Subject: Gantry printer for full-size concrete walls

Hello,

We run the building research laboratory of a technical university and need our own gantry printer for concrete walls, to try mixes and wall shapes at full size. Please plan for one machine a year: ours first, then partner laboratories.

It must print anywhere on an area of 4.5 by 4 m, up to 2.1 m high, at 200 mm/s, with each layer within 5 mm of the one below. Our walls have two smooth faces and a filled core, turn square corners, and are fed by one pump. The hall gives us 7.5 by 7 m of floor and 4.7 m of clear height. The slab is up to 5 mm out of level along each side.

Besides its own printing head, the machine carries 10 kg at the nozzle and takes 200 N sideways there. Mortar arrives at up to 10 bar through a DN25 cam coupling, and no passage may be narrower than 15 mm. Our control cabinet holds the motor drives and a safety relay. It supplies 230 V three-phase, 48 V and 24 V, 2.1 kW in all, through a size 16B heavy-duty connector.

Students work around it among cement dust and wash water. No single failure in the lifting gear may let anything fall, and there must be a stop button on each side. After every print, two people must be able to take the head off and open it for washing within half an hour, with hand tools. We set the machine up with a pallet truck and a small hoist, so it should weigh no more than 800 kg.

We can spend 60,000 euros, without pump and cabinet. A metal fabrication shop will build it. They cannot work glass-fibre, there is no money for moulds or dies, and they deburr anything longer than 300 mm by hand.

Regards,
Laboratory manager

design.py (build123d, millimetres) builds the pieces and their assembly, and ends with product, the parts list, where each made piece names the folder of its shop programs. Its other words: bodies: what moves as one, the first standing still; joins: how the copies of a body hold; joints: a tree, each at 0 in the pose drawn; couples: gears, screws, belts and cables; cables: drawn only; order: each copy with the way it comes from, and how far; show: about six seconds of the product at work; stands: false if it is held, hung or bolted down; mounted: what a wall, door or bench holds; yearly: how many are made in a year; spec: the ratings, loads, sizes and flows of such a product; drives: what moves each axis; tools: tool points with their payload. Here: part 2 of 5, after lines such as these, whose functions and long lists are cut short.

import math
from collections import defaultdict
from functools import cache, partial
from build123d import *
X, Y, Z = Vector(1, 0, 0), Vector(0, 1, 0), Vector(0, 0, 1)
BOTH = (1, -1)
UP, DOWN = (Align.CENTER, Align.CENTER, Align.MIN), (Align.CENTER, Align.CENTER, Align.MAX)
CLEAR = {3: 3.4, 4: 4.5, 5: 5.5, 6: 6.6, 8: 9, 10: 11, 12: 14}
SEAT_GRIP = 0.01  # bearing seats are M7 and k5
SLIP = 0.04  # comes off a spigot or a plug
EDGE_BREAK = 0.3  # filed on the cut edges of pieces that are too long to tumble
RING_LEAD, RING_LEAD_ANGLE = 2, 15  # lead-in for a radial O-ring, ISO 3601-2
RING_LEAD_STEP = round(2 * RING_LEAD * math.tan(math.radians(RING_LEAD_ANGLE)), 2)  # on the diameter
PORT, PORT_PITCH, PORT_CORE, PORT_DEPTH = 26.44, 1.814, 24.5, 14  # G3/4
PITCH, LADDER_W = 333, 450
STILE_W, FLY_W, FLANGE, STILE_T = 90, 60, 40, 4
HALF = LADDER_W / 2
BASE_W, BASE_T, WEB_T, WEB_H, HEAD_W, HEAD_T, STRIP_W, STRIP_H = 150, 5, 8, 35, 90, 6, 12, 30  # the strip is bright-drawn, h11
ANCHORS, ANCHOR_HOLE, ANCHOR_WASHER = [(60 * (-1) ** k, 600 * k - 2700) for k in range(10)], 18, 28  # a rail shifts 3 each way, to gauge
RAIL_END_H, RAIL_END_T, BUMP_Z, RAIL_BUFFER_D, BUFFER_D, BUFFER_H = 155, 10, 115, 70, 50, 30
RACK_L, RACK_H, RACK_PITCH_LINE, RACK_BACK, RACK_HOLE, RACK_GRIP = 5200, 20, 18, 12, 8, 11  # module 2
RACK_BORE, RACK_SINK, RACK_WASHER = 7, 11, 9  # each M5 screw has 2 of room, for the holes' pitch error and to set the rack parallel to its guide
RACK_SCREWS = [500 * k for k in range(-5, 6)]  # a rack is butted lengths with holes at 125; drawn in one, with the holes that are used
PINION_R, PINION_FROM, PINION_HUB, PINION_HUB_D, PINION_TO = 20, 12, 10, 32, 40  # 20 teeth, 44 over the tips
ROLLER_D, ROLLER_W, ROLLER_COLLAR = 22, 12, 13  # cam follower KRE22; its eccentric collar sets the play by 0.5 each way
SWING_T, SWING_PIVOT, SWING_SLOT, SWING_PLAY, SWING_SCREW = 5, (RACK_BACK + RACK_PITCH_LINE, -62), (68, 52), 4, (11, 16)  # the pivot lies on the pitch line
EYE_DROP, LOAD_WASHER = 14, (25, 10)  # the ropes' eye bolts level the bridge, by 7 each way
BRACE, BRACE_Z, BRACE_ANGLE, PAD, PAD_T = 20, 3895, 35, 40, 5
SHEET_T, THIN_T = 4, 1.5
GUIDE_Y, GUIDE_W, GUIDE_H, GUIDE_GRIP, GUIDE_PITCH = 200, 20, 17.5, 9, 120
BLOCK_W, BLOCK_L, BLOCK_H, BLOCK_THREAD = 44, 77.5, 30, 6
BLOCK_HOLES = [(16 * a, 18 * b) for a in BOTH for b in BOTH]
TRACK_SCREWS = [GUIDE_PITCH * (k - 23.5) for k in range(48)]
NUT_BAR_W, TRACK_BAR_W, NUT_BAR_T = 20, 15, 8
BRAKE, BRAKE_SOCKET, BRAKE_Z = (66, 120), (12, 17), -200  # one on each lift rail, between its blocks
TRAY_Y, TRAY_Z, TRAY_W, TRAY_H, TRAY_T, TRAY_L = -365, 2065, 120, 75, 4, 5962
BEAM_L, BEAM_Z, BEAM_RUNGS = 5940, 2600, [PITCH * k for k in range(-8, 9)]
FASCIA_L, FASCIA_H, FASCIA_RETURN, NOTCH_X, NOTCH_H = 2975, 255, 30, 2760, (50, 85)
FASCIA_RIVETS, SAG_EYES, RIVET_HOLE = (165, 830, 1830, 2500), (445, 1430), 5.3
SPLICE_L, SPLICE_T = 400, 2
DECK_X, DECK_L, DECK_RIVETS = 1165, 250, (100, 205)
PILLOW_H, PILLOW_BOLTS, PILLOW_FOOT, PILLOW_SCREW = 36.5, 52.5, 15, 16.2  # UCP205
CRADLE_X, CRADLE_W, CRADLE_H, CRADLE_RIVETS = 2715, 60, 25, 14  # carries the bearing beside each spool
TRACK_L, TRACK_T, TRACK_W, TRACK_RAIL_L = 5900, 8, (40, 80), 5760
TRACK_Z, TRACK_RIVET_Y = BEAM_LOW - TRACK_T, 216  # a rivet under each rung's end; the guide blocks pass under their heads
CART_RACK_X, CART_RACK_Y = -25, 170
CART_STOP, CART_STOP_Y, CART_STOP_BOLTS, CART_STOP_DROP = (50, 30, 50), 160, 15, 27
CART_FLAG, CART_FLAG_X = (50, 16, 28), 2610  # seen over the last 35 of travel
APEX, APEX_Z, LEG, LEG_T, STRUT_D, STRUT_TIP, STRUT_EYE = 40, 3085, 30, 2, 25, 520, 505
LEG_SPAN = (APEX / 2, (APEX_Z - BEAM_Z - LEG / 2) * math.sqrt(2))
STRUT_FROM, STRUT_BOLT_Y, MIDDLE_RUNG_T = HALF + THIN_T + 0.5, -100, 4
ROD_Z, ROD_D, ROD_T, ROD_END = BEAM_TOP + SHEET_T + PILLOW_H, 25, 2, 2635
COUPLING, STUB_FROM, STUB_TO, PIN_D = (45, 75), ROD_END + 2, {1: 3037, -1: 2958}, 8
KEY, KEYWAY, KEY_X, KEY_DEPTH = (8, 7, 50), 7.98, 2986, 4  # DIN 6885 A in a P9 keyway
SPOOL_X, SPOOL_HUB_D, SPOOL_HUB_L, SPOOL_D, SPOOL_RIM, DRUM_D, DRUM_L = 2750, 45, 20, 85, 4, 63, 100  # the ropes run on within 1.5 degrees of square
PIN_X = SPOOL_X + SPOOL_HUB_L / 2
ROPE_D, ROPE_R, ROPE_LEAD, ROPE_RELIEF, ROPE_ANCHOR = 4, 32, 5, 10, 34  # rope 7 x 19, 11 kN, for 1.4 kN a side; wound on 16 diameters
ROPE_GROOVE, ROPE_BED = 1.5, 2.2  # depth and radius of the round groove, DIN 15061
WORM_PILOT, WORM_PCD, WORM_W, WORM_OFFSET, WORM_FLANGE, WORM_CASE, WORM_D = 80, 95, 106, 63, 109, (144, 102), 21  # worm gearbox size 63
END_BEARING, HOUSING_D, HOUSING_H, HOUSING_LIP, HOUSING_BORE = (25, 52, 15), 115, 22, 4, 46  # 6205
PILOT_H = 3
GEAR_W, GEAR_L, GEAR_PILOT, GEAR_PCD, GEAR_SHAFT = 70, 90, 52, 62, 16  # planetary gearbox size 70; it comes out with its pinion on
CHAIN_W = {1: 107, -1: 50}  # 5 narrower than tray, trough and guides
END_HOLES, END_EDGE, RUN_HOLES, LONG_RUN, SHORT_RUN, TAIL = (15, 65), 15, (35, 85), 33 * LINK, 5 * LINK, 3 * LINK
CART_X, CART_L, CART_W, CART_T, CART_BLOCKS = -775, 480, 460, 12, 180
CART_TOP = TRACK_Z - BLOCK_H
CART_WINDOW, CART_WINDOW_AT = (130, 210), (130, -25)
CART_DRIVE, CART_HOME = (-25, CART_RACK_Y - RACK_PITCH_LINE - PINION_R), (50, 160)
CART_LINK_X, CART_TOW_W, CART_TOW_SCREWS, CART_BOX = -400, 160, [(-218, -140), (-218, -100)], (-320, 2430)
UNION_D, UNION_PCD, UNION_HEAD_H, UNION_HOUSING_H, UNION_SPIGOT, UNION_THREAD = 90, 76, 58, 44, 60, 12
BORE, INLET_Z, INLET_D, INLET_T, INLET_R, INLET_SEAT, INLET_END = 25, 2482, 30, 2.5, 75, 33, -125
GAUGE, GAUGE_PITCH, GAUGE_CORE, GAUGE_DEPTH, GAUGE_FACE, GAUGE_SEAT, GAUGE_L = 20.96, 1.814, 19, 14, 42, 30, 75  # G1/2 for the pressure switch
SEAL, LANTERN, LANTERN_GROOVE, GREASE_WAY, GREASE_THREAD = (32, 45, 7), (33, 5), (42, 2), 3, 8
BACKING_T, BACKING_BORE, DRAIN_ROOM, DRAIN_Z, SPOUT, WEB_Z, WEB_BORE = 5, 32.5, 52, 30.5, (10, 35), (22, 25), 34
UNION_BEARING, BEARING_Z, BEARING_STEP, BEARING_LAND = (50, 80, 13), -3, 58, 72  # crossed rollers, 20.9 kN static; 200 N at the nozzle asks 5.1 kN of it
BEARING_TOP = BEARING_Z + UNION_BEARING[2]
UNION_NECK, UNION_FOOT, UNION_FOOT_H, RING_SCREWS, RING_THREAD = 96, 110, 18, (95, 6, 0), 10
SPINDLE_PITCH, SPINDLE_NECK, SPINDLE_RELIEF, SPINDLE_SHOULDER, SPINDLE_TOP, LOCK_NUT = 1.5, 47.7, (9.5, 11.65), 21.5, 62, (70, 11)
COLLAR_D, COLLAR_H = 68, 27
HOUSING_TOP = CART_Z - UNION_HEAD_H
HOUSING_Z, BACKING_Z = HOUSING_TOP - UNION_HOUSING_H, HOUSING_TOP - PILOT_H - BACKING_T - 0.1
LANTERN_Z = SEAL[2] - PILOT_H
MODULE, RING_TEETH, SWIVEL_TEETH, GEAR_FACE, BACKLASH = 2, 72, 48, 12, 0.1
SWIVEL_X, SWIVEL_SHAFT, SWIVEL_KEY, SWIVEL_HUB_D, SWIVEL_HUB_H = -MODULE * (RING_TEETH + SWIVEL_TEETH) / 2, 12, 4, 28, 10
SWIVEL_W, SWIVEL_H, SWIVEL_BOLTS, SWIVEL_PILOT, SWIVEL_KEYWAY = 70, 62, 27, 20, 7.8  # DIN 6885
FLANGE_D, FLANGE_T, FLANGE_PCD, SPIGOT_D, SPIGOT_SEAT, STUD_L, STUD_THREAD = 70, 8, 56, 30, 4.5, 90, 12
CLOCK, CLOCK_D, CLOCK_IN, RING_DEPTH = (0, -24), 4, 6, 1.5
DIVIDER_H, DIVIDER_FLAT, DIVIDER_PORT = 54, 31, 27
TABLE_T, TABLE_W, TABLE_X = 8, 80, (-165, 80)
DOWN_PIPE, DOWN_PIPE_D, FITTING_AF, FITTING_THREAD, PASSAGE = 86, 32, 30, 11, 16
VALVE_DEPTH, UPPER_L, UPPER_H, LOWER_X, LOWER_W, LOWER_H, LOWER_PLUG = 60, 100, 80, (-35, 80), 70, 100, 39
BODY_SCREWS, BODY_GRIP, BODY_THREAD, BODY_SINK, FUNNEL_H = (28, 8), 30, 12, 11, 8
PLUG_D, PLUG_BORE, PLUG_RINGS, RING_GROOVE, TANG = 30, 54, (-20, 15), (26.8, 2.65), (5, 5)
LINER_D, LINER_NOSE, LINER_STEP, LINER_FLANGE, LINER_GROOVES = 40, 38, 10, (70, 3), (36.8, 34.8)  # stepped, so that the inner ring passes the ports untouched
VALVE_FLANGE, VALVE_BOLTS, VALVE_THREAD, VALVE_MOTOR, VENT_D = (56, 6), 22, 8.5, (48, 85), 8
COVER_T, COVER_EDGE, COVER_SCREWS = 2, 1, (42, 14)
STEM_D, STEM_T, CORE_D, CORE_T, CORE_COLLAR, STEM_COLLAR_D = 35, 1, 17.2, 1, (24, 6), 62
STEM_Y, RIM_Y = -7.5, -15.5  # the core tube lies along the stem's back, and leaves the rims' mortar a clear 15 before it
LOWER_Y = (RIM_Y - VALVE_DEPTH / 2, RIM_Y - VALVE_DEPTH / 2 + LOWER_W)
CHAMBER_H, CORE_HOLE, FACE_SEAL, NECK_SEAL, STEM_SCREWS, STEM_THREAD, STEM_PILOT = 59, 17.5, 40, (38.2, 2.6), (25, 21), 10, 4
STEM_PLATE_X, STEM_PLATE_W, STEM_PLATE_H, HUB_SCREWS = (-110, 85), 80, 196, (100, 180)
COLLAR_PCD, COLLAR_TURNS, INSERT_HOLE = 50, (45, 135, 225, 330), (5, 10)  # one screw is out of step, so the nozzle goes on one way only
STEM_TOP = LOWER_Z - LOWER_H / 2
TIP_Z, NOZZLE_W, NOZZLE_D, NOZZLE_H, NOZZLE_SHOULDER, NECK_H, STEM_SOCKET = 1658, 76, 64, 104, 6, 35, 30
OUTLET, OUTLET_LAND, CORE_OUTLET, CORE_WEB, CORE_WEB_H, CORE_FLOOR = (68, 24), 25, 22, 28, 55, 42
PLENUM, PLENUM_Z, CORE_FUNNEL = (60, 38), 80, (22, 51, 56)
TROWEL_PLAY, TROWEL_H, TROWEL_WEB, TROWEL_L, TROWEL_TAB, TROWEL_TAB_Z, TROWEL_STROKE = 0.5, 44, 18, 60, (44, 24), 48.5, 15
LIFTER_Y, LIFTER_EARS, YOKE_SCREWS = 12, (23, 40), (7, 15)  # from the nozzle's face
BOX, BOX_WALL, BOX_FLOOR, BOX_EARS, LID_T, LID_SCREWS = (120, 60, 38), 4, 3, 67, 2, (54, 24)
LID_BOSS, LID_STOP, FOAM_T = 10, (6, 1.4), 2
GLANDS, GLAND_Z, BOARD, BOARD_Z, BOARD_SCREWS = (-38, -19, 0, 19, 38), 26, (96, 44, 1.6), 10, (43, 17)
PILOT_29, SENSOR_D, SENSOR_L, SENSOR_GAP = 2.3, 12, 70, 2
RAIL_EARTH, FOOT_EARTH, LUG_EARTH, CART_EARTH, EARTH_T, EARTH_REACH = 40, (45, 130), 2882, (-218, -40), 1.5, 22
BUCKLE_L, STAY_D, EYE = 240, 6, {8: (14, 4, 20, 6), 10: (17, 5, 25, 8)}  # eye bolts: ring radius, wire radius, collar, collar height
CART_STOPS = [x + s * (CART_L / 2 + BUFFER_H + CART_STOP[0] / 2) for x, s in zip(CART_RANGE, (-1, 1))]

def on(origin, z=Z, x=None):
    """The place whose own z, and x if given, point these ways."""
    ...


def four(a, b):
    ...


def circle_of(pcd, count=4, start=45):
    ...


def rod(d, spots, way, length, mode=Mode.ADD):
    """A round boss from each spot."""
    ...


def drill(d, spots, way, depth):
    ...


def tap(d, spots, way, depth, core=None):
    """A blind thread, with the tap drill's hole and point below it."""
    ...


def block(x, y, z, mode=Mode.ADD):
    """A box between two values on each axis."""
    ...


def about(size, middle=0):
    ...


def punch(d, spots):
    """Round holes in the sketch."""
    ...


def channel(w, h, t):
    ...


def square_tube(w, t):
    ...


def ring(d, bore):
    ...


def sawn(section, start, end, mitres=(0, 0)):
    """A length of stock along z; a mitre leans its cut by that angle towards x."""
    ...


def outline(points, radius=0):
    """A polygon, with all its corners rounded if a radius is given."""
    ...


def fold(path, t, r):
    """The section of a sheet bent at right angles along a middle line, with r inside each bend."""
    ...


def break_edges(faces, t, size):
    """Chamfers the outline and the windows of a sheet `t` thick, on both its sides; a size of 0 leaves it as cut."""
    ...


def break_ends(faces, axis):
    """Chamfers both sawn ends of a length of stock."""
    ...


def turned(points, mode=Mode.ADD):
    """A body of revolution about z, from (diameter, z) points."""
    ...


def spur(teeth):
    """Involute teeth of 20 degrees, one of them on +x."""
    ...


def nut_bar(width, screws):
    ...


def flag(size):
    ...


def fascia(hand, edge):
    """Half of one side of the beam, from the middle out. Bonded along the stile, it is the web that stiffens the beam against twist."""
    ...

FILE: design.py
@cache
def make_right_fascia(edge=EDGE_BREAK):
    return fascia(1, edge)


@cache
def make_left_fascia(edge=EDGE_BREAK):
    return fascia(-1, edge)


@cache
def make_fascia_splice(edge=EDGE_BREAK):
    """Bonded inside the two halves' joint, above the stile."""
    mid = SPLICE_T / 2
    top = FASCIA_H - THIN_T - mid
    with BuildPart() as p:
        extrude(Plane.YZ * fold([(STILE_W + 2, mid), (top, mid), (top, FASCIA_RETURN)], SPLICE_T, SPLICE_T), amount=SPLICE_L / 2, both=True)
        break_edges(p.faces(), SPLICE_T, edge)
    return p.part


@cache
def make_deck_plate(edge=EDGE_BREAK):
    with BuildPart() as p:
        with BuildSketch():
            RectangleRounded(DECK_L, LADDER_W - 2, 8)
            punch(RIVET_HOLE, four(*DECK_RIVETS))
            punch(CLEAR[10], [(0, s * PILLOW_BOLTS) for s in BOTH])
        extrude(amount=SHEET_T)
        break_edges(p.faces(), SHEET_T, edge)
    return p.part


@cache
def make_bearing_cradle():
    with BuildPart() as p:
        sawn(channel(CRADLE_W, CRADLE_H, SHEET_T), *about(LADDER_W - 2))
        drill(RIVET_HOLE, [(x, 0, z) for x, z in four(CRADLE_RIVETS, DECK_RIVETS[1])], Y, SHEET_T)
        drill(CLEAR[10], [(0, 0, s * PILLOW_BOLTS) for s in BOTH], Y, SHEET_T)
        break_ends(p.faces(), Axis.Z)
    return p.part


@cache
def make_front_track():
    with BuildPart() as p:
        block(about(TRACK_L), (-HALF, TRACK_W[0] - HALF), (0, TRACK_T))
        drill(CLEAR[5], [(x, -GUIDE_Y) for x in TRACK_SCREWS], Z, TRACK_T)
        drill(RIVET_HOLE, [(x, -TRACK_RIVET_Y) for x in BEAM_RUNGS], Z, TRACK_T)
    return p.part


@cache
def make_rear_track():
    with BuildPart() as p:
        block(about(TRACK_L), (HALF - TRACK_W[1], HALF), (0, TRACK_T))
        drill(CLEAR[5], [(x, GUIDE_Y) for x in TRACK_SCREWS], Z, TRACK_T)
        drill(RIVET_HOLE, [(x, TRACK_RIVET_Y) for x in BEAM_RUNGS], Z, TRACK_T)
        drill(5, [(CART_RACK_X + x, CART_RACK_Y - RACK_HOLE) for x in RACK_SCREWS], Z, TRACK_T)
        drill(CLEAR[6], [(x + s * CART_STOP_BOLTS, CART_STOP_Y) for x in (*CART_STOPS, CART_FLAG_X) for s in BOTH], Z, TRACK_T)
    return p.part


@cache
def make_track_nut_bar():
    return nut_bar(TRACK_BAR_W, TRACK_SCREWS)


@cache
def make_cart_flag():
    return flag(CART_FLAG)


@cache
def make_cart_stop():
    with BuildPart() as p:
        Box(*CART_STOP, align=DOWN)
        tap(6, [(s * CART_STOP_BOLTS, 0) for s in BOTH], -Z, 14)
        tap(8, [(CART_STOP[0] / 2, 0, -CART_STOP_DROP)], -X, 15)
    return p.part


@cache
def make_apex_block():
    with BuildPart() as p:
        Box(APEX, APEX, APEX)
        drill(8, [(0, 0, -APEX / 2)], Z, APEX)
    return p.part


@cache
def make_a_frame_leg():
    with BuildPart() as p:
        sawn(square_tube(LEG, LEG_T), *LEG_SPAN, (0, 45))
    return p.part


@cache
def make_side_strut():
    with BuildPart() as p:
        sawn(square_tube(LEG, LEG_T), STRUT_FROM, STRUT_TIP)
        drill(CLEAR[8], [(-LEG / 2, 0, STRUT_EYE)], X, LEG_T)
    return p.part


@cache
def make_strut_bar():
    with BuildPart() as p:
        Cylinder(STRUT_D / 2, 2 * STRUT_TIP)
        drill(8, [(-STRUT_D / 2, 0, s * STRUT_EYE) for s in BOTH], X, STRUT_D)
        drill(CLEAR[6], [(-STRUT_D / 2, 0, STRUT_BOLT_Y)], X, STRUT_D)
        break_ends(p.faces(), Axis.Z)
    return p.part


@cache
def make_cross_rod():
    """Ground tube, h8, left bare so that its bearings slide on."""
    with BuildPart() as p:
        sawn(ring(ROD_D, ROD_D - 2 * ROD_T), -ROD_END, ROD_END)
    return p.part


def spool_shaft(side):
    """Ground shaft stock, h6."""
    length = STUB_TO[side] - STUB_FROM
    with BuildPart() as p:
        turned([(0, 0), (ROD_D - 2, 0), (ROD_D, 1), (ROD_D, length - 1), (ROD_D - 2, length), (0, length)])
        drill(PIN_D, [(-ROD_D / 2, 0, PIN_X - STUB_FROM)], X, ROD_D)
    return p.part


@cache
def make_idler_shaft():
    return spool_shaft(-1)


@cache
def make_drive_shaft():
    with BuildPart() as p:
        add(spool_shaft(1))
        with BuildSketch(Plane((ROD_D / 2 - KEY_DEPTH, 0, KEY_X - STUB_FROM), x_dir=Z, z_dir=X)):
            SlotOverall(KEY[2], KEYWAY)
        extrude(amount=KEY_DEPTH, mode=Mode.SUBTRACT)
    return p.part


def spool_blank():
    bore, relief, drum = ROD_D, DRUM_D - 2 * ROPE_GROOVE - 0.2, SPOOL_HUB_L + SPOOL_RIM
    far, end = drum + DRUM_L, drum + DRUM_L + SPOOL_RIM
    return [(bore, 0.5), (bore + 1, 0), (SPOOL_HUB_D - 1, 0), (SPOOL_HUB_D, 0.5), (SPOOL_HUB_D, SPOOL_HUB_L), (SPOOL_D, SPOOL_HUB_L), (SPOOL_D, drum),
            (relief, drum), (relief, drum + ROPE_RELIEF), (DRUM_D, drum + ROPE_RELIEF), (DRUM_D, far - ROPE_RELIEF), (relief, far - ROPE_RELIEF), (relief, far),
            (SPOOL_D, far), (SPOOL_D, end), (bore + 1, end), (bore, end - 0.5)]


def spool(side):
    """Takes the rope in one layer, from the hub outward; the rope's swaged end sits behind the hole in the rim."""
    root, drum = DRUM_D / 2 - ROPE_GROOVE, SPOOL_HUB_L + SPOOL_RIM
    with BuildPart() as p:
        turned(spool_blank())
        with BuildSketch(Plane.XZ, mode=Mode.PRIVATE) as groove:
            with Locations((root + ROPE_BED, 0)):
                Circle(ROPE_BED)
            with Locations((DRUM_D / 2 + 0.3, 0)):
                Rectangle(ROPE_LEAD, ROPE_LEAD, align=(Align.MIN, Align.CENTER), mode=Mode.SUBTRACT)
        turn = Solid.sweep(groove.sketch.face(), Wire([Edge.make_helix(ROPE_LEAD, ROPE_LEAD, root, lefthand=side > 0)]), is_frenet=True)
        for k in range(round((DRUM_L - ROPE_RELIEF) / ROPE_LEAD)):
            add(Pos(0, 0, drum + ROPE_RELIEF / 2 + k * ROPE_LEAD) * turn, mode=Mode.SUBTRACT)
        drill(PIN_D, [(-SPOOL_HUB_D / 2, 0, SPOOL_HUB_L / 2)], X, SPOOL_HUB_D)
        drill(ROPE_D + 0.5, [(0, -side * ROPE_ANCHOR, SPOOL_HUB_L)], Z, SPOOL_RIM)
    return p.part


@cache
def make_right_spool():
    return spool(1)


@cache
def make_left_spool():
    return spool(-1)


@cache
def make_bearing_housing():
    seat = END_BEARING[1] - SEAT_GRIP
    with BuildPart() as p:
        turned([(HOUSING_BORE, -PILOT_H), (WORM_PILOT - 1, -PILOT_H), (WORM_PILOT, 0.5 - PILOT_H), (WORM_PILOT, 0), (HOUSING_D, 0), (HOUSING_D, HOUSING_H - 1), (HOUSING_D - 2, HOUSING_H),
                (seat + 1, HOUSING_H), (seat, HOUSING_H - 0.5), (seat, HOUSING_LIP), (HOUSING_BORE, HOUSING_LIP)])
        drill(8, circle_of(WORM_PCD), Z, HOUSING_H)
    return p.part


# ---------------------------------------------------------------- Cart and rotary union

@cache
def make_cart_plate(edge=EDGE_BREAK):
    with BuildPart() as p:
        with BuildSketch():
            RectangleRounded(CART_L, CART_W, 15)
            with Locations(*[(s * CART_WINDOW_AT[0], CART_WINDOW_AT[1]) for s in BOTH]):
                RectangleRounded(*CART_WINDOW, 20, mode=Mode.SUBTRACT)
            punch(CLEAR[5], [(x + b, y + a) for x, y in four(CART_BLOCKS, GUIDE_Y) for a, b in BLOCK_HOLES])
            punch(GEAR_PILOT + 0.3, [CART_DRIVE])
            punch(CLEAR[5], [(CART_DRIVE[0] + x, CART_DRIVE[1] + y) for x, y in circle_of(GEAR_PCD)])
            punch(CLEAR[8], circle_of(UNION_PCD))
            punch(6, CART_TOW_SCREWS + [CART_EARTH])
            punch(SENSOR_D, [CART_HOME])
        extrude(amount=CART_T)
        break_edges(p.faces(), CART_T, edge)
    return p.part


@cache
def make_cart_tow_arm(edge=EDGE_BREAK):
    """Takes the cart chain along, and carries the junction box on its apron."""
    mid, front, (x, y) = SHEET_T / 2, TRAY_Y - TRAY_W / 2 - SHEET_T, CART_TOW_SCREWS[1]
    right, apron = CART_LINK_X + CART_TOW_W, CART_BOX[1] - BOX[1] / 2 - CART_TOP
    with BuildPart() as p:
        extrude(Plane.YZ.offset(CART_LINK_X) * fold([(TRAY_Y, mid), (front + mid, mid), (front + mid, apron)], SHEET_T, 5), amount=CART_TOW_W, dir=X)
        extrude(outline([(CART_LINK_X, TRAY_Y), (right, TRAY_Y), (right, -170), (x + 20, -165), (x + 20, y + 20), (x - 50, y + 20), (CART_LINK_X, -300)]), amount=SHEET_T, dir=Z)
        drill(CLEAR[6], CART_TOW_SCREWS + [(CART_LINK_X + dx, TRAY_Y + s * (CHAIN_W[1] / 2 - END_EDGE)) for dx in END_HOLES for s in BOTH], Z, SHEET_T)
        drill(4, [(CART_BOX[0] + s * BOX_EARS, front, CART_BOX[1] - CART_TOP) for s in BOTH], Y, SHEET_T)
        break_edges(p.faces(), SHEET_T, edge)
    return p.part


@cache
def make_union_head():
    """Holds two lip seals with a grease chamber between them; the pressure switch's diaphragm lies flush in its bore."""
    seals, inlet, spigot = LANTERN_Z + LANTERN[1] + SEAL[2], INLET_Z - HOUSING_TOP, UNION_SPIGOT - SLIP
    nipple, gauge = (UNION_D / 2, 0, LANTERN_Z + LANTERN[1] / 2), (-GAUGE_FACE, 0, inlet)
    with BuildPart() as p:
        turned([(0, UNION_HEAD_H), (UNION_D - 2, UNION_HEAD_H), (UNION_D, UNION_HEAD_H - 1), (UNION_D, 0), (spigot, 0), (spigot, 0.5 - PILOT_H), (spigot - 1, -PILOT_H),
                (SEAL[1] + 1, -PILOT_H), (SEAL[1], 0.5 - PILOT_H), (SEAL[1], seals), (SEAL[0] + 0.4, seals), (SEAL[0] + 0.4, seals + 3), (BORE, seals + 3), (BORE, inlet + 15), (0, inlet + 15)])
        drill(CLEAR[8], circle_of(UNION_PCD), Z, UNION_HEAD_H)
        drill(BORE - 1, [(0, 0, inlet)], -Y, UNION_D)
        drill(INLET_D + 0.2, [(0, -INLET_SEAT, inlet)], -Y, UNION_D)
        drill(GAUGE_SEAT, [gauge], -X, UNION_D)
        drill(GAUGE, [gauge], X, GAUGE_DEPTH)
        drill(GAUGE_CORE, [gauge], X, GAUGE_FACE)
        tap(6, [nipple], -X, GREASE_THREAD)
        drill(GREASE_WAY, [nipple], -X, UNION_D / 2)
    return p.part


@cache
def make_lantern_ring():
    """Backs the upper seal. Grease pumped through it lifts that seal's lip and drives the paste out of its cup."""
    (bore, high), (root, wide), d = LANTERN, LANTERN_GROOVE, SEAL[1] - 0.1
    low, top = about(wide, high / 2)
    with BuildPart() as p:
        turned([(bore, 0), (d, 0), (d, low), (root, low), (root, top), (d, top), (d, high), (bore, high)])
        drill(wide, [(-d / 2, 0, high / 2)], X, d)
    return p.part


@cache
def make_inlet_pipe():
    with BuildPart() as p:
        with BuildLine() as path:
            FilletPolyline((0, -INLET_SEAT), (0, TRAY_Y), (INLET_END, TRAY_Y), radius=INLET_R)
        sweep(Plane((0, -INLET_SEAT, 0), z_dir=-Y) * ring(INLET_D, INLET_D - 2 * INLET_T), path.wire())
    return p.part


@cache
def make_seal_backing():
    """Keeps the mortar's pressure from pushing the lip seals out."""
    with BuildPart() as p:
        with BuildSketch():
            add(ring(UNION_SPIGOT - 0.4, BACKING_BORE))
        extrude(amount=BACKING_T)
    return p.part


@cache
def make_union_housing():
    """What passes the seals is flung off above the web and leaves by the spout; the bearing lies dry below."""
    seat, top, step = UNION_BEARING[1] - SEAT_GRIP, UNION_HOUSING_H, BACKING_Z - HOUSING_Z
    with BuildPart() as p:
        turned([(seat + 1, 0), (UNION_FOOT, 0), (UNION_FOOT, UNION_FOOT_H), (UNION_NECK, UNION_FOOT_H), (UNION_NECK, top - 1), (UNION_NECK - 2, top),
                (UNION_SPIGOT + 1, top), (UNION_SPIGOT, top - 0.5), (UNION_SPIGOT, step), (DRAIN_ROOM, step), (DRAIN_ROOM, WEB_Z[1]), (WEB_BORE, WEB_Z[1]),
                (WEB_BORE, WEB_Z[0]), (BEARING_LAND, WEB_Z[0]), (BEARING_LAND, BEARING_TOP), (seat, BEARING_TOP), (seat, 0.5)])
        tap(8, [(x, y, top) for x, y in circle_of(UNION_PCD)], -Z, UNION_THREAD)
        tap(5, circle_of(*RING_SCREWS), Z, RING_THREAD)
        drill(SPOUT[0] - 1, [(0, 0, DRAIN_Z)], Y, UNION_NECK)
        drill(SPOUT[0], [(0, UNION_NECK / 2, DRAIN_Z)], -Y, GREASE_THREAD)
    return p.part


def spigot(face, way):
    """Profile points of a flange's spigot, from its root to the bore."""
    d, end = SPIGOT_D - SLIP, face + way
    return [(d, face), (d, end - math.copysign(0.5, way)), (d - 1, end), (BORE, end)]


def clock_hole(z, way):
    drill(CLOCK_D, [(*CLOCK, z)], way, CLOCK_IN + 1)


@cache
def make_union_spindle():
    """Its seal land is hardened to 52 HRC; land, bearing seat and spigot are ground."""
    d, seat, (low, high), top = UNION_BEARING[0], UNION_BEARING[0] + SEAT_GRIP, SPINDLE_RELIEF, SPINDLE_SHOULDER
    with BuildPart() as p:
        turned([*spigot(-COLLAR_H, -PILOT_H)[::-1], (COLLAR_D, -COLLAR_H), (COLLAR_D, BEARING_Z - 1), (BEARING_STEP, BEARING_Z - 1), (BEARING_STEP, BEARING_Z), (seat, BEARING_Z),
                (seat, low), (SPINDLE_NECK, low), (SPINDLE_NECK, high), (d, high), (d, top - 1), (d - 2, top), (SEAL[0], top), (SEAL[0], SPINDLE_TOP - 2), (SEAL[0] - 1.5, SPINDLE_TOP), (BORE, SPINDLE_TOP)])
        tap(6, [(x, y, -COLLAR_H) for x, y in circle_of(FLANGE_PCD)], Z, STUD_THREAD + 2)
        clock_hole(-COLLAR_H, Z)
    return p.part


def ring_gear_bore():
    seat = UNION_BEARING[1]
    return [(seat + 1, GEAR_FACE), (seat, GEAR_FACE - 0.5), (seat, GEAR_FACE + BEARING_Z), (BEARING_LAND, GEAR_FACE + BEARING_Z), (BEARING_LAND, 0)]


@cache
def make_ring_gear():
    """Centred on the bearing's outer ring, which it clamps into the housing."""
    with BuildPart() as p:
        extrude(spur(RING_TEETH), amount=GEAR_FACE, dir=Z)
        turned([(0, GEAR_FACE), *ring_gear_bore(), (0, 0)], Mode.SUBTRACT)
        drill(CLEAR[5], circle_of(*RING_SCREWS), Z, GEAR_FACE)
    return p.part


@cache
def make_swivel_pinion():
    top = GEAR_FACE + SWIVEL_HUB_H
    with BuildPart() as p:
        extrude(spur(SWIVEL_TEETH), amount=GEAR_FACE, dir=Z)
        rod(SWIVEL_HUB_D, [(0, 0)], Z, top)
        drill(SWIVEL_SHAFT, [(0, 0)], Z, top)
        block((0, SWIVEL_KEYWAY), about(SWIVEL_KEY), (0, top), Mode.SUBTRACT)
        drill(5, [(0, 0, top - SWIVEL_HUB_H / 2)], -Y, SWIVEL_HUB_D)
    return p.part


# ---------------------------------------------------------------- Head

@cache
def make_flow_divider():
    half = [(BORE, SPIGOT_SEAT), (SPIGOT_D, SPIGOT_SEAT), (SPIGOT_D, 0.5), (SPIGOT_D + 1, 0), (FLANGE_D - 1, 0), (FLANGE_D, 0.5)]
    with BuildPart() as p:
        turned(half + [(d, DIVIDER_H - z) for d, z in half[::-1]])
        block((DIVIDER_FLAT, FLANGE_D), about(FLANGE_D), (0, DIVIDER_H), Mode.SUBTRACT)
        drill(PORT, [(DIVIDER_FLAT, 0, DIVIDER_PORT)], -X, PORT_DEPTH)
        drill(PORT_CORE, [(DIVIDER_FLAT, 0, DIVIDER_PORT)], -X, DIVIDER_FLAT)
        drill(CLEAR[6], circle_of(FLANGE_PCD), Z, DIVIDER_H)
        clock_hole(0, Z)
        clock_hole(DIVIDER_H, -Z)
    return p.part


@cache
def make_motor_table():
    """Its two bores set the gears' centre distance."""
    with BuildPart() as p:
        with BuildSketch():
            with Locations((sum(TABLE_X) / 2, 0)):
                RectangleRounded(TABLE_X[1] - TABLE_X[0], TABLE_W, 12)
            punch(SPIGOT_D, [(0, 0)])
            punch(SWIVEL_PILOT, [(SWIVEL_X, 0)])
            punch(CLOCK_D, [CLOCK])
            punch(CLEAR[6], circle_of(FLANGE_PCD))
            punch(CLEAR[5], [(SWIVEL_X + x, y) for x, y in four(SWIVEL_BOLTS, SWIVEL_BOLTS)])
        extrude(amount=TABLE_T)
    return p.part


@cache
def make_down_pipe():
    """Its upper spigot passes through the motor table into the divider."""
    neck = DOWN_PIPE - FLANGE_T
    with BuildPart() as p:
        turned([*spigot(0, -PILOT_H)[::-1], (FLANGE_D, 0), (FLANGE_D, FLANGE_T), (DOWN_PIPE_D, FLANGE_T), (DOWN_PIPE_D, neck), (FLANGE_D, neck), (FLANGE_D, DOWN_PIPE),
                *spigot(DOWN_PIPE, TABLE_T + PILOT_H)])
        drill(CLEAR[6], circle_of(FLANGE_PCD), Z, DOWN_PIPE)
        drill(CLOCK_D, [CLOCK], Z, DOWN_PIPE)
    return p.part


def lead_in(d, mouth, way):
    """30 degrees, so that an O-ring slides in."""
    with Locations(on(mouth, way)):
        Cone(d / 2 + 0.6, d / 2, 0.6 * math.sqrt(3), align=UP, mode=Mode.SUBTRACT)


def plug_seat(x, y):
    """A liner's bore, the vent through which its plug is pushed out, and the threads for the gearmotor."""
    mouth = (x, y - VALVE_DEPTH / 2, 0)
    drill(LINER_D, [mouth], Y, VALVE_DEPTH / 2 + LINER_STEP)
    drill(LINER_NOSE, [mouth], Y, PLUG_BORE)
    drill(VENT_D, [mouth], Y, LOWER_W)
    lead_in(LINER_D, mouth, Y)
    lead_in(LINER_NOSE, (x, y + LINER_STEP, 0), Y)
    tap(4, [(x + a, mouth[1], b) for a, b in four(VALVE_BOLTS, VALVE_BOLTS)], Y, VALVE_THREAD)


@cache
def make_upper_valve_body():
    top = UPPER_H / 2
    with BuildPart() as p:
        Box(UPPER_L, VALVE_DEPTH, UPPER_H)
        drill(PASSAGE, [(0, 0, -top)], Z, UPPER_H)
        turned([(0, top), (BORE, top), (BORE, top - FUNNEL_H), (0, top - FUNNEL_H - 0.3 * BORE)], Mode.SUBTRACT)
        drill(SPIGOT_D, [(0, 0, top)], -Z, SPIGOT_SEAT)
        lead_in(SPIGOT_D, (0, 0, top), -Z)
        tap(6, [(x, y, top) for x, y in circle_of(FLANGE_PCD)], -Z, BODY_THREAD - 2)
        drill(CLEAR[6], [(x, y, top) for x, y in four(*BODY_SCREWS)], -Z, UPPER_H)
        drill(BODY_SINK, [(x, y, top) for x, y in four(*BODY_SCREWS)], -Z, UPPER_H - BODY_GRIP)
        clock_hole(top, -Z)
        clock_hole(-top, Z)
        plug_seat(0, 0)
        tap(4, [(x, -VALVE_DEPTH / 2, z) for x, z in four(*COVER_SCREWS)], Y, VALVE_THREAD)
    return p.part


@cache
def make_valve_cover():
    with BuildPart() as p:
        with BuildSketch():
            RectangleRounded(UPPER_L - 2 * COVER_EDGE, UPPER_H - 2 * COVER_EDGE, 4)
            punch(LINER_FLANGE[0] + 1, [(0, 0)])
            punch(CLEAR[4], four(*COVER_SCREWS))
        extrude(amount=COVER_T)
    return p.part


@cache
def make_lower_valve_body():
    """Lets the rims' mortar into the stem, before the core tube that passes through it."""
    top, below, side = LOWER_H / 2, (0, STEM_Y, -LOWER_H / 2), (LOWER_X[1], RIM_Y, 0)
    with BuildPart() as p:
        block(LOWER_X, LOWER_Y, about(LOWER_H))
        drill(FACE_SEAL, [below], Z, RING_DEPTH)
        drill(STEM_D + 0.2, [below], Z, STEM_PILOT + 0.5)
        drill(STEM_D - 2 * STEM_T, [below], Z, CHAMBER_H)
        tap(6, [(x, STEM_Y + y, -top) for x, y in four(*STEM_SCREWS)], Z, STEM_THREAD)
        drill(SPIGOT_D, [(0, 0, top)], -Z, RING_DEPTH)
        drill(CORE_COLLAR[0], [(0, 0, top)], -Z, CORE_COLLAR[1])
        drill(CORE_HOLE, [(0, 0, top)], -Z, LOWER_H - CHAMBER_H)
        tap(6, [(x, y, top) for x, y in four(*BODY_SCREWS)], -Z, BODY_THREAD)
        clock_hole(top, -Z)
        drill(PASSAGE, [side], -X, LOWER_X[1])
        tap(PORT, [side], -X, PORT_DEPTH, PORT_CORE)
        plug_seat(LOWER_PLUG, RIM_Y)
    return p.part


def liner_blank():
    d, nose, step = LINER_D - SLIP, LINER_NOSE - SLIP, LINER_STEP - 0.2
    (flange, thick), face, back = LINER_FLANGE, -VALVE_DEPTH / 2, PLUG_BORE - VALVE_DEPTH / 2 - 0.2
    front, mouth = face - thick, PLUG_D + RING_LEAD_STEP
    return [(PLUG_D, front + RING_LEAD), (mouth, front), (flange, front), (flange, face), (d, face), (d, step), (nose, step), (nose, back - 1), (nose - 2, back), (mouth, back), (PLUG_D, back - RING_LEAD)]


def ring_grooves(roots):
    for z, root in zip(PLUG_RINGS, roots):
        extrude(Pos(0, 0, z) * ring(root + 5, root), amount=RING_GROOVE[1] / 2, both=True, mode=Mode.SUBTRACT)


@cache
def make_plug_liner():
    """Cement does not bond to acetal, sand beds in it, and its port edges do not cut the plug's rings. It stays in when the plug is washed."""
    with BuildPart() as p:
        turned(liner_blank())
        ring_grooves(LINER_GROOVES)
        drill(PASSAGE, [(-LINER_D / 2, 0, 0)], X, LINER_D)
        drill(CLEAR[4], [(x, y, -VALVE_DEPTH / 2) for x, y in four(VALVE_BOLTS, VALVE_BOLTS)], -Z, LINER_FLANGE[1])
    return p.part


def plug_blank():
    d, front, back = PLUG_D - SLIP, 0.2 - VALVE_DEPTH / 2 - LINER_FLANGE[1], PLUG_BORE - VALVE_DEPTH / 2 - 0.2
    return [(0, front), (d - 1, front), (d, front + 0.5), (d, back - 1), (d - 2, back), (0, back)]


@cache
def make_metering_plug():
    """Hardened and ground. It stands open or shut: the pump's displacement doses whichever way is open."""
    front = plug_blank()[0][1]
    with BuildPart() as p:
        turned(plug_blank())
        ring_grooves([RING_GROOVE[0]] * 2)
        drill(PASSAGE, [(-PLUG_D / 2, 0, 0)], X, PLUG_D)
        block(about(PLUG_D), about(TANG[0] + 0.1), (front, front + TANG[1]), Mode.SUBTRACT)
    return p.part


@cache
def make_stem_plate():
    mid = SHEET_T / 2
    back = STEM_PLATE_X[0] + mid
    with BuildPart() as p:
        extrude(Plane.XZ * fold([(STEM_PLATE_X[1], mid), (back, mid), (back, STEM_PLATE_H)], SHEET_T, 5), amount=STEM_PLATE_W / 2, both=True)
        drill(STEM_D + 0.3, [(0, 0)], Z, SHEET_T)
        drill(CLEAR[6], four(*STEM_SCREWS), Z, SHEET_T)
        drill(CLEAR[4], [(STEM_PLATE_X[0], 0, z) for z in HUB_SCREWS], X, SHEET_T)
    return p.part

@cache
def make_stem():
    """Its lower end is tapered, so that the neck ring slides on unhurt."""
    bore, length = STEM_D - 2 * STEM_T, STEM_TOP + STEM_PILOT - TIP_Z - NOZZLE_H - NECK_H + STEM_SOCKET - 0.5
    with BuildPart() as p:
        turned([(bore, 0), (STEM_D - RING_LEAD_STEP, 0), (STEM_D, RING_LEAD), (STEM_D, length), (bore, length)])
    return p.part


def collar_screws():
    return [circle_of(COLLAR_PCD, 1, turn)[0] for turn in COLLAR_TURNS]


@cache
def make_stem_collar():
    with BuildPart() as p:
        with BuildSketch():
            add(ring(STEM_COLLAR_D, STEM_D + 0.3))
            punch(CLEAR[4], collar_screws())
        extrude(amount=SHEET_T)
    return p.part


@cache
def make_core_tube():
    with BuildPart() as p:
        sawn(ring(CORE_D, CORE_D - 2 * CORE_T), 0, STEM_TOP + LOWER_H - TIP_Z - CORE_FLOOR - 1)
    return p.part


@cache
def make_core_collar():
    """Shut in between the valve bodies, it holds the core tube up and plumb while the nozzle is off."""
    with BuildPart() as p:
        sawn(ring(CORE_COLLAR[0] - 0.1, CORE_HOLE), 0, CORE_COLLAR[1] - 0.05)
    return p.part


def throat(d, y, z):
    """A circle in four arcs, which lofts to a rectangle without twist."""
    corners, sides = ([(a, y + b, z) for a, b in circle_of(d, 4, start)] for start in (45, 90))
    return Face(Wire([Edge.make_three_point_arc(a, m, b) for a, m, b in zip(corners, sides, corners[1:] + corners[:1])]))


def window(size, z):
    """A section of the nozzle's passages, whose back wall is upright."""
    with BuildSketch(Plane.XY.offset(z), mode=Mode.PRIVATE) as s:
        with Locations((0, (OUTLET[1] - size[1]) / 2)):
            Rectangle(*size)
    return s.sketch.face()


@cache
def make_nozzle():
    """The stem feeds two rim outlets, the core tube the one between them; the outlets lie on the swivel's axis."""
    top, core, (funnel, low, high) = NOZZLE_H + NECK_H, (CORE_OUTLET, OUTLET[1]), CORE_FUNNEL
    mouth, half = (0, STEM_Y, top), CORE_WEB / 2
    with BuildPart() as p:
        with Locations((0, STEM_Y)):
            Box(NOZZLE_W, NOZZLE_D, NOZZLE_H, align=UP)
        chamfer(p.edges().filter_by(Axis.Y).group_by(Axis.Z)[-1], NOZZLE_SHOULDER)
        fillet(p.edges().filter_by(Axis.Z), 4)
        chamfer(p.edges().group_by(Axis.Z)[0], 1)
        rod(NOZZLE_D - 1, [mouth], -Z, NECK_H)
        drill(STEM_D + 0.3, [mouth], -Z, STEM_SOCKET)
        drill(NECK_SEAL[0], [mouth], -Z, NECK_SEAL[1])
        lead_in(NECK_SEAL[0], mouth, -Z)
        loft([window(PLENUM, PLENUM_Z), throat(STEM_D - 2 * STEM_T, STEM_Y, top - STEM_SOCKET)], mode=Mode.SUBTRACT)
        loft([window(OUTLET, OUTLET_LAND), window(PLENUM, PLENUM_Z)], mode=Mode.SUBTRACT)
        extrude(window(OUTLET, 0), amount=OUTLET_LAND, dir=Z, mode=Mode.SUBTRACT)
        # The web that parts the rims, gabled, with a funnel that finds the core tube
        gable = outline([(-half, 0), (half, 0), (half, CORE_WEB_H), (0, CORE_WEB_H + half), (-half, CORE_WEB_H)])
        extrude(Plane.XZ.offset(-OUTLET[1] / 2) * gable, amount=PLENUM[1], dir=-Y)
        turned([(0, CORE_FLOOR), (CORE_HOLE, CORE_FLOOR), (CORE_HOLE, low), (funnel, high), (funnel, CORE_WEB_H + half), (0, CORE_WEB_H + half)], Mode.SUBTRACT)
        loft([window(core, 10), throat(CORE_D - 2 * CORE_T, 0, CORE_FLOOR)], mode=Mode.SUBTRACT)
        extrude(window(core, 0), amount=10, dir=Z, mode=Mode.SUBTRACT)
        drill(INSERT_HOLE[0], [(x, STEM_Y + y, top) for x, y in collar_screws()], -Z, INSERT_HOLE[1])
        drill(PILOT_29, [(s * LIFTER_EARS[0], STEM_Y - NOZZLE_D / 2, TROWEL_TAB_Z + LIFTER_EARS[1]) for s in BOTH], Y, 9)
    return p.part


@cache
def make_trowel():
    """Two blades that smooth the bead's sides; own y points up, own z away from the nozzle."""
    mid = THIN_T / 2
    side, tab = NOZZLE_W / 2 + TROWEL_PLAY + mid, TROWEL_TAB_Z - mid
    with BuildPart() as p:
        extrude(Plane.XZ * fold([(-side, -TROWEL_L), (-side, mid), (side, mid), (side, -TROWEL_L)], THIN_T, THIN_T), amount=TROWEL_H, dir=Y)
        block(about(2 * NOZZLE_W), (0, TROWEL_WEB), (-8, THIN_T), Mode.SUBTRACT)
        extrude(Plane.YZ * fold([(TROWEL_H, mid), (tab, mid), (tab, TROWEL_TAB[1])], THIN_T, THIN_T), amount=TROWEL_TAB[0] / 2, both=True)
        drill(CLEAR[3], [(s * YOKE_SCREWS[0], TROWEL_TAB_Z, YOKE_SCREWS[1] - TROWEL_PLAY) for s in BOTH], -Y, THIN_T)
    return p.part


# ---------------------------------------------------------------- Junction boxes

def box_room():
    with BuildSketch(mode=Mode.PRIVATE) as s:
        Rectangle(BOX[0] - 2 * BOX_WALL, BOX[1] - 2 * BOX_WALL)
        punch(LID_BOSS, four(*LID_SCREWS))
    return s.sketch


@cache
def make_junction_box():
    length, width, height = BOX
    with BuildPart() as p:
        with BuildSketch():
            RectangleRounded(length, width, 6)
        extrude(amount=height)
        with BuildSketch():
            RectangleRounded(2 * BOX_EARS + 14, 24, 6)
            punch(CLEAR[4], [(s * BOX_EARS, 0) for s in BOTH])
        extrude(amount=BOX_WALL)
        extrude(Pos(0, 0, BOX_FLOOR) * box_room(), amount=height, dir=Z, mode=Mode.SUBTRACT)
        rod(LID_STOP[0], [(x, y, height) for x, y in four(*LID_SCREWS)], Z, LID_STOP[1])
        rod(7, four(*BOARD_SCREWS), Z, BOARD_Z)
        drill(PILOT_29, [(x, y, BOARD_Z) for x, y in four(*BOARD_SCREWS)], -Z, 8.6)
        drill(PILOT_29, [(x, y, height + LID_STOP[1]) for x, y in four(*LID_SCREWS)], -Z, 10)
        drill(12.4, [(x, width / 2, GLAND_Z) for x in GLANDS], -Y, BOX_WALL)
    return p.part


@cache
def make_lid_gasket():
    """Closed-cell EPDM; the lid squeezes it by 30%, down to the box's stops."""
    with BuildPart() as p:
        with BuildSketch():
            RectangleRounded(BOX[0], BOX[1], 6)
            add(box_room(), mode=Mode.SUBTRACT)
            punch(LID_STOP[0] + 0.2, four(*LID_SCREWS))
        extrude(amount=FOAM_T)
    return p.part


@cache
def make_box_lid():
    with BuildPart() as p:
        with BuildSketch():
            RectangleRounded(BOX[0], BOX[1], 6)
            punch(3.2, four(*LID_SCREWS))
        extrude(amount=LID_T)
    return p.part


@cache
def make_junction_board():
    with BuildPart() as p:
        with BuildSketch():
            Rectangle(BOARD[0], BOARD[1])
            punch(3.2, four(*BOARD_SCREWS))
        extrude(amount=BOARD[2])
    return p.part


# ---------------------------------------------------------------- Standard parts

CAP_HEAD = {3: (5.5, 2.5), 4: (7, 3), 5: (8.5, 4), 6: (10, 5), 8: (13, 6)}  # head, key
HEXAGON = {5: (8, 3.5, 4.7), 6: (10, 4, 5.2), 8: (13, 5.3, 6.8), 10: (16, 6.4, 8.4), 12: (18, 7.5, 10.8)}  # across flats, bolt head, nut


def hexagon(flats, z0, z1, mode=Mode.ADD):
    with BuildSketch(Plane.XY.offset(z0), mode=Mode.PRIVATE) as s:
        RegularPolygon(flats / 2, 6, major_radius=False)
    extrude(s.sketch, amount=z1 - z0, dir=Z, mode=mode)


@cache
def make_cap_screw(d, length):
    head, key = CAP_HEAD[d]
    with BuildPart() as p:
        turned([(0, -length), (0.8 * d, -length), (d, 0.1 * d - length), (d, 0), (head, 0), (head, 0.9 * d), (head - 0.2 * d, d), (0, d)])
        hexagon(key, 0.45 * d, d, Mode.SUBTRACT)
    return p.part


@cache
def make_bolt(d, length):
    with BuildPart() as p:
        rod(d, [(0, 0)], -Z, length)
        hexagon(HEXAGON[d][0], 0, HEXAGON[d][1])
    return p.part


@cache
def make_block_screw(length):
    """Cap screw with a captive lock washer; 5 of its thread reach into a guide block's 6."""
    with BuildPart() as p:
        add(Pos(0, 0, 1) * make_cap_screw(5, length))
        rod(8.8, [(0, 0)], Z, 1)
    return p.part


@cache
def make_rack_screw():
    """Cap screw with a captive washer, ISO 10644, which bridges the rack's wide hole."""
    with BuildPart() as p:
        add(Pos(0, 0, 1) * make_cap_screw(5, 20))
        rod(RACK_WASHER, [(0, 0)], Z, 1)
    return p.part


@cache
def make_thin_nut(d):
    with BuildPart() as p:
        hexagon(HEXAGON[d][0], 0, d / 2)
        drill(d, [(0, 0)], Z, d)
    return p.part


@cache
def make_lock_nut(d):
    flats, _, height = HEXAGON[d]
    with BuildPart() as p:
        hexagon(flats, 0, height)
        rod(0.9 * flats, [(0, 0)], Z, height + 0.3 * d)
        drill(d, [(0, 0)], Z, 2 * d)
    return p.part


@cache
def make_flat_ring(d, bore, thickness):
    with BuildPart() as p:
        sawn(ring(d, bore), 0, thickness)
    return p.part


@cache
def make_rail_anchor():
    """Concrete screw, drawn down to the floor; the rest is in the slab"""
    with BuildPart() as p:
        add(make_bolt(12, BASE_T))
        rod(ANCHOR_WASHER, [(0, 0)], Z, 2)
    return p.part


@cache
def make_stud():
    with BuildPart() as p:
        rod(6, [(0, 0)], -Z, STUD_L)
    return p.part


@cache
def make_insert():
    with BuildPart() as p:
        sawn(ring(INSERT_HOLE[0], 4), -8, 0)
    return p.part


@cache
def make_pivot_screw():
    """Shoulder screw like DIN 923, M8 x 5, with a hexagon socket; its shoulder is 0.1 longer than the plate is thick, and is drawn without that play"""
    d, head = SWING_SCREW
    with BuildPart() as p:
        turned([(0, 3.8), (head - 2, 3.8), (head, 2.8), (head, 0), (d - SLIP, 0), (d - SLIP, -SWING_T), (8, -SWING_T), (8, -SWING_T - 11), (0, -SWING_T - 11)])
        hexagon(5, 0.5, 3.8, Mode.SUBTRACT)
    return p.part


@cache
def make_set_screw(d, length):
    with BuildPart() as p:
        turned([(0, -length), (d - 1.2, -length), (d, 0.6 - length), (d, 0), (0, 0)])
        hexagon(d / 2, -3, 0, Mode.SUBTRACT)
    return p.part


@cache
def make_tapping_screw(d, length):
    with BuildPart() as p:
        turned([(0, -length), (0.2 * d, -length), (d, 0.8 * d - length), (d, 0), (1.9 * d, 0), (1.9 * d, 0.5 * d), (1.3 * d, 0.83 * d), (0, 0.83 * d)])
        for a, b in ((d, 0.2 * d), (0.2 * d, d)):
            block(about(a), about(b), (0.4 * d, d), Mode.SUBTRACT)
    return p.part


@cache
def make_rivet(grip):
    with BuildPart() as p:
        turned([(0, 3), (4, 2.5), (7, 1.3), (8.7, 0), (5, 0), (5, -grip), (8.7, -grip), (7, -grip - 1.3), (4, -grip - 2.5), (0, -grip - 3)])
    return p.part


@cache
def make_pin():
    with BuildPart() as p:
        turned([(0, 0), (6.4, 0), (PIN_D, 0.8), (PIN_D, 44.2), (6.4, 45), (0, 45)])
    return p.part


@cache
def make_key():
    with BuildPart() as p:
        with BuildSketch():
            SlotOverall(KEY[2], KEY[0])
        extrude(amount=KEY[1])
    return p.part


@cache
def make_axle():
    """Shoulder screw ISO 7379, 12 x 45, M10."""
    with BuildPart() as p:
        turned([(0, 9), (17, 9), (18, 8.5), (18, 0), (11.97, 0), (11.97, -45), (10, -45), (10, -61), (0, -61)])
        hexagon(6, 4, 9, Mode.SUBTRACT)
    return p.part


@cache
def make_inner_ring(size):
    with BuildPart() as p:
        sawn(ring(0.68 * size[0] + 0.32 * size[1], size[0]), 0, size[2])
    return p.part


@cache
def make_outer_ring(size):
    with BuildPart() as p:
        sawn(ring(size[1], 0.68 * size[0] + 0.32 * size[1] + 0.6), 0, size[2])
    return p.part


@cache
def make_o_ring(bore, cord):
    with BuildPart() as p:
        Torus((bore + cord) / 2, cord / 2)
    return p.part


@cache
def make_lip_seal():
    d, outer, wide = SEAL
    with BuildPart() as p:
        turned([(outer, 0), (outer, wide), (outer - 3, wide), (outer - 3, 2), (d + 5, 2), (d + 3, wide - 1), (d - 0.6, wide - 1.5), (d + 2, 0)])
    return p.part


@cache
def make_slinger():
    """V-ring, drawn 0.2 a side into the spindle on which it is stretched."""
    d = SEAL[0] - 0.4
    with BuildPart() as p:
        turned([(d, 4), (41, 0), (42, 0.8), (36, 4), (40, 4), (38, 9), (d, 9)])
    return p.part


@cache
def make_spindle_nut():
    """Its face is relieved, and bears on the inner ring alone."""
    (d, high), bore = LOCK_NUT, UNION_BEARING[0]
    with BuildPart() as p:
        turned([(bore, 0), (BEARING_STEP, 0), (BEARING_STEP, 1), (d, 3), (d, high), (bore, high)])
        with PolarLocations(d / 2, 4):
            Box(5, 6, high, align=UP, mode=Mode.SUBTRACT)
    return p.part


@cache
def make_grease_nipple():
    with BuildPart() as p:
        turned([(0, -5.5), (6, -5.5), (6, 3), (4.5, 4), (4.5, 6), (6.5, 7.5), (4, 10.5), (0, 10.5)])
        hexagon(7, 0, 3)
    return p.part


@cache
def make_drain_spout():
    d, length = SPOUT
    with BuildPart() as p:
        rod(d, [(0, 0, -6)], Z, length + 6)
        hexagon(12, 0, 5)
        drill(7, [(0, 0, -6)], Z, length + 6)
    return p.part


@cache
def make_pressure_switch():
    """The diaphragm is the end of the long nose; a bonded seal lies under the hexagon."""
    with BuildPart() as p:
        turned([(0, BORE / 2 - GAUGE_FACE), (GAUGE_CORE - 0.1, BORE / 2 - GAUGE_FACE), (GAUGE_CORE - 0.1, -FITTING_THREAD), (GAUGE, -FITTING_THREAD), (GAUGE, 0), (27, 0),
                (27, GAUGE_L - 14), (12, GAUGE_L - 12), (12, GAUGE_L), (0, GAUGE_L)])
        hexagon(27, 4, 14)
    return p.part


@cache
def make_load_washer():
    """Its lead leaves towards +x."""
    d, high = LOAD_WASHER
    with BuildPart() as p:
        sawn(ring(d, 10.5), 0, high)
        rod(7, [(d / 2 - 2, 0, high / 2)], X, 14)
    return p.part


@cache
def make_eye_bolt(d, length):
    radius, wire, collar, high = EYE[d]
    with BuildPart() as p:
        rod(d, [(0, 0)], -Z, length)
        rod(collar, [(0, 0)], Z, high)
        with Locations((0, 0, high + radius - 1)):
            Torus(radius, wire, rotation=(90, 90, 0))
    return p.part


@cache
def make_rigging_screw():
    """Jaw with its pin on the origin, open body, swaged terminal."""
    with BuildPart() as p:
        block(about(16), about(18), (-8, 38))
        chamfer(p.edges().filter_by(Axis.Y), 4)
        block(about(16), about(12), (-8, 32), Mode.SUBTRACT)
        rod(8, [(0, -12, 0)], Y, 24)
        rod(8, [(0, 0, 38)], Z, 160)
        block(about(20), about(12), (60, 170))
        block(about(11), about(12), (72, 158), Mode.SUBTRACT)
        rod(8, [(0, 0, 72)], Z, 25)
        rod(8, [(0, 0, 158)], -Z, 25)
        hexagon(13, 53.2, 60)
        hexagon(13, 170, 176.8)
        rod(10, [(0, 0, BUCKLE_L)], -Z, 45)
    return p.part


@cache
def make_buffer(d, stud):
    with BuildPart() as p:
        Cylinder(d / 2, BUFFER_H, align=UP)
        fillet(p.edges().sort_by(Axis.Z)[-1], 2)
        rod(stud, [(0, 0)], -Z, 10)
    return p.part


@cache
def make_stop_pad():
    with BuildPart() as p:
        Box(PAD, PAD, PAD_T, align=UP)
    return p.part


@cache
def make_cam_follower():
    """Its eccentric collar is drawn on the roller's axis"""
    with BuildPart() as p:
        turned([(0, ROLLER_W + 1), (ROLLER_D - 1, ROLLER_W + 1), (ROLLER_D, ROLLER_W + 0.5), (ROLLER_D, 1.5), (ROLLER_D - 1, 1), (17, 1), (17, 0),
                (ROLLER_COLLAR - 0.03, 0), (ROLLER_COLLAR - 0.03, -10), (10, -10), (10, -23), (0, -23)])
        hexagon(5, ROLLER_W - 3, ROLLER_W + 1, Mode.SUBTRACT)
    return p.part


@cache
def make_gland():
    with BuildPart() as p:
        turned([(0, -8), (12, -8), (12, 5.5), (16.7, 5.5), (16.7, 16), (15.9, 17), (12, 22), (0, 22)])
        hexagon(15, 0, 3.5)
        drill(6.5, [(0, 0, -8)], Z, 30)
    return p.part


@cache
def make_gland_nut():
    with BuildPart() as p:
        hexagon(15, 0, 3)
        drill(12, [(0, 0)], Z, 3)
    return p.part


@cache
def make_gland_plug():
    with BuildPart() as p:
        turned([(0, -16), (6.5, -16), (6.5, 0), (9, 0), (9, 2), (0, 2)])
    return p.part


@cache
def make_earth_lug():
    """Ring on a toothed washer; the barrel points to +x."""
    with BuildPart() as p:
        rod(12, [(0, 0)], Z, EARTH_T)
        block((0, 12), about(6), (0, EARTH_T))
        rod(6, [(9, 0, 3.2)], X, EARTH_REACH - 9)
        drill(6.4, [(0, 0)], Z, EARTH_T)
    return p.part


@cache
def make_sensor():
    with BuildPart() as p:
        rod(SENSOR_D, [(0, 0)], Z, SENSOR_L - 8)
        rod(SENSOR_D - 2, [(0, 0)], Z, SENSOR_L)
    return p.part


# ---------------------------------------------------------------- Guides and drives that are bought

def guide_section(play):
    w, h = GUIDE_W / 2 + play, GUIDE_H + play
    half = [(w, 0), (w, 6 + play), (w - 2.5, 8 + play), (w - 2.5, 11 - play), (w, 13 - play), (w, h - 1.5), (w - 1.5, h)]
    return Plane.XZ * outline(half + [(-x, z) for x, z in half[::-1]])


@cache
def make_guide_rail(length, screws):
    with BuildPart() as p:
        extrude(guide_section(0), amount=length / 2, both=True)
        drill(6, [(0, y) for y in screws], Z, GUIDE_H)
        drill(9.5, [(0, y, GUIDE_GRIP) for y in screws], Z, GUIDE_H)
    return p.part


@cache
def make_guide_block():
    with BuildPart() as p:
        block(about(BLOCK_W), about(50), (4.6, BLOCK_H))
        block(about(BLOCK_W - 1), about(BLOCK_L), (4.6, BLOCK_H - 1))  # end caps and wipers
        extrude(guide_section(0.05), amount=BLOCK_L / 2, both=True, mode=Mode.SUBTRACT)
        drill(5, [(x, y, BLOCK_H) for x, y in BLOCK_HOLES], -Z, BLOCK_THREAD)
    return p.part


@cache
def make_rail_brake():
    """Springs close its jaws on the rail's flanks unless 24 V holds them open, as drawn. Its socket is on +x."""
    (wide, length), (reach, high) = BRAKE, BRAKE_SOCKET
    with BuildPart() as p:
        block(about(wide), about(length), (4.6, BLOCK_H))
        chamfer(p.edges().filter_by(Axis.Z), 3)
        block(about(GUIDE_W + 0.2), about(length), (0, GUIDE_H + 0.5), Mode.SUBTRACT)
        rod(14, [(wide / 2, 0, high)], X, reach)
        drill(5, [(x, y, BLOCK_H) for x, y in BLOCK_HOLES], -Z, BLOCK_THREAD)
    return p.part


@cache
def make_rack():
    """Drawn to its pitch line, without teeth"""
    with BuildPart() as p:
        block((0, RACK_PITCH_LINE - 0.25), about(RACK_L), (0, RACK_H))
        drill(RACK_BORE, [(RACK_HOLE, y) for y in RACK_SCREWS], Z, RACK_H)
        drill(RACK_SINK, [(RACK_HOLE, y, RACK_GRIP) for y in RACK_SCREWS], Z, RACK_H)
    return p.part


def keyed(d, key, z0, z1, mode=Mode.ADD):
    """A shaft along z with a parallel key on +x, or the bore for one."""
    rod(d, [(0, 0, z0)], Z, z1 - z0, mode)
    block((0, d / 2 + 0.4 * key + 0.2 * (mode == Mode.SUBTRACT)), about(key), (z0, z1), mode)


@cache
def make_rack_pinion():
    """Drawn to its pitch circle, without teeth"""
    hub = PINION_FROM + PINION_HUB
    with BuildPart() as p:
        turned([(0, -PINION_FROM), (PINION_HUB_D, -PINION_FROM), (PINION_HUB_D, -hub), (2 * PINION_R - 0.5, -hub), (2 * PINION_R - 0.5, -PINION_TO), (0, -PINION_TO)])
        keyed(GEAR_SHAFT, 5, -PINION_TO, -PINION_FROM, Mode.SUBTRACT)
        drill(5, [(0, 0, PINION_HUB / 2 - hub)], -Y, PINION_HUB_D / 2)
    return p.part


@cache
def make_servo(size):
    """Flange on z = 0, body above it, encoder cap at the far end, plug towards +x."""
    w, flange, length, pilot, pcd, bolt, shaft, _ = size
    with BuildPart() as p:
        Box(w, w, length - 30, align=UP)
        chamfer(p.edges().filter_by(Axis.Z), 3)
        with Locations(*[(x, y, flange) for x, y in four(w / 2, w / 2)]):
            Box(w - pcd * 0.707 + 2.2 * bolt, w - pcd * 0.707 + 2.2 * bolt, length, align=UP, mode=Mode.SUBTRACT)
        rod(w - 4, [(0, 0)], Z, length)
        rod(pilot, [(0, 0)], -Z, PILOT_H - 0.5)
        rod(22, [(0, 0, length - 45)], X, w / 2 + 22)
        drill(CLEAR[bolt], circle_of(pcd), Z, flange)
        drill(shaft + 0.1, [(0, 0, -PILOT_H)], Z, length - 8)
        drill(w / 2 + 1, [(0, 0, 20)], Z, length - 85)  # the stator's bore
        drill(w - 16, [(0, 0, length - 24)], Z, 4)  # room of the encoder disc
    return p.part


@cache
def make_servo_rotor(size):
    w, _, length, _, _, _, shaft, out = size
    with BuildPart() as p:
        keyed(shaft, 5, -out, -6)
        rod(shaft, [(0, 0, -6)], Z, length - 8)
        rod(w / 2, [(0, 0, 20.1)], Z, length - 85.2)
        rod(w - 18, [(0, 0, length - 23)], Z, 2)
    return p.part


def gearbox_output_end():
    """Pilot, threads and the room of the output shaft, on z = 0."""
    rod(GEAR_PILOT, [(0, 0)], -Z, PILOT_H)
    drill(20.1, [(0, 0, -PILOT_H)], Z, 20)
    drill(44.5, [(0, 0, 14)], Z, 23.2)
    drill(5, circle_of(GEAR_PCD), Z, 11)
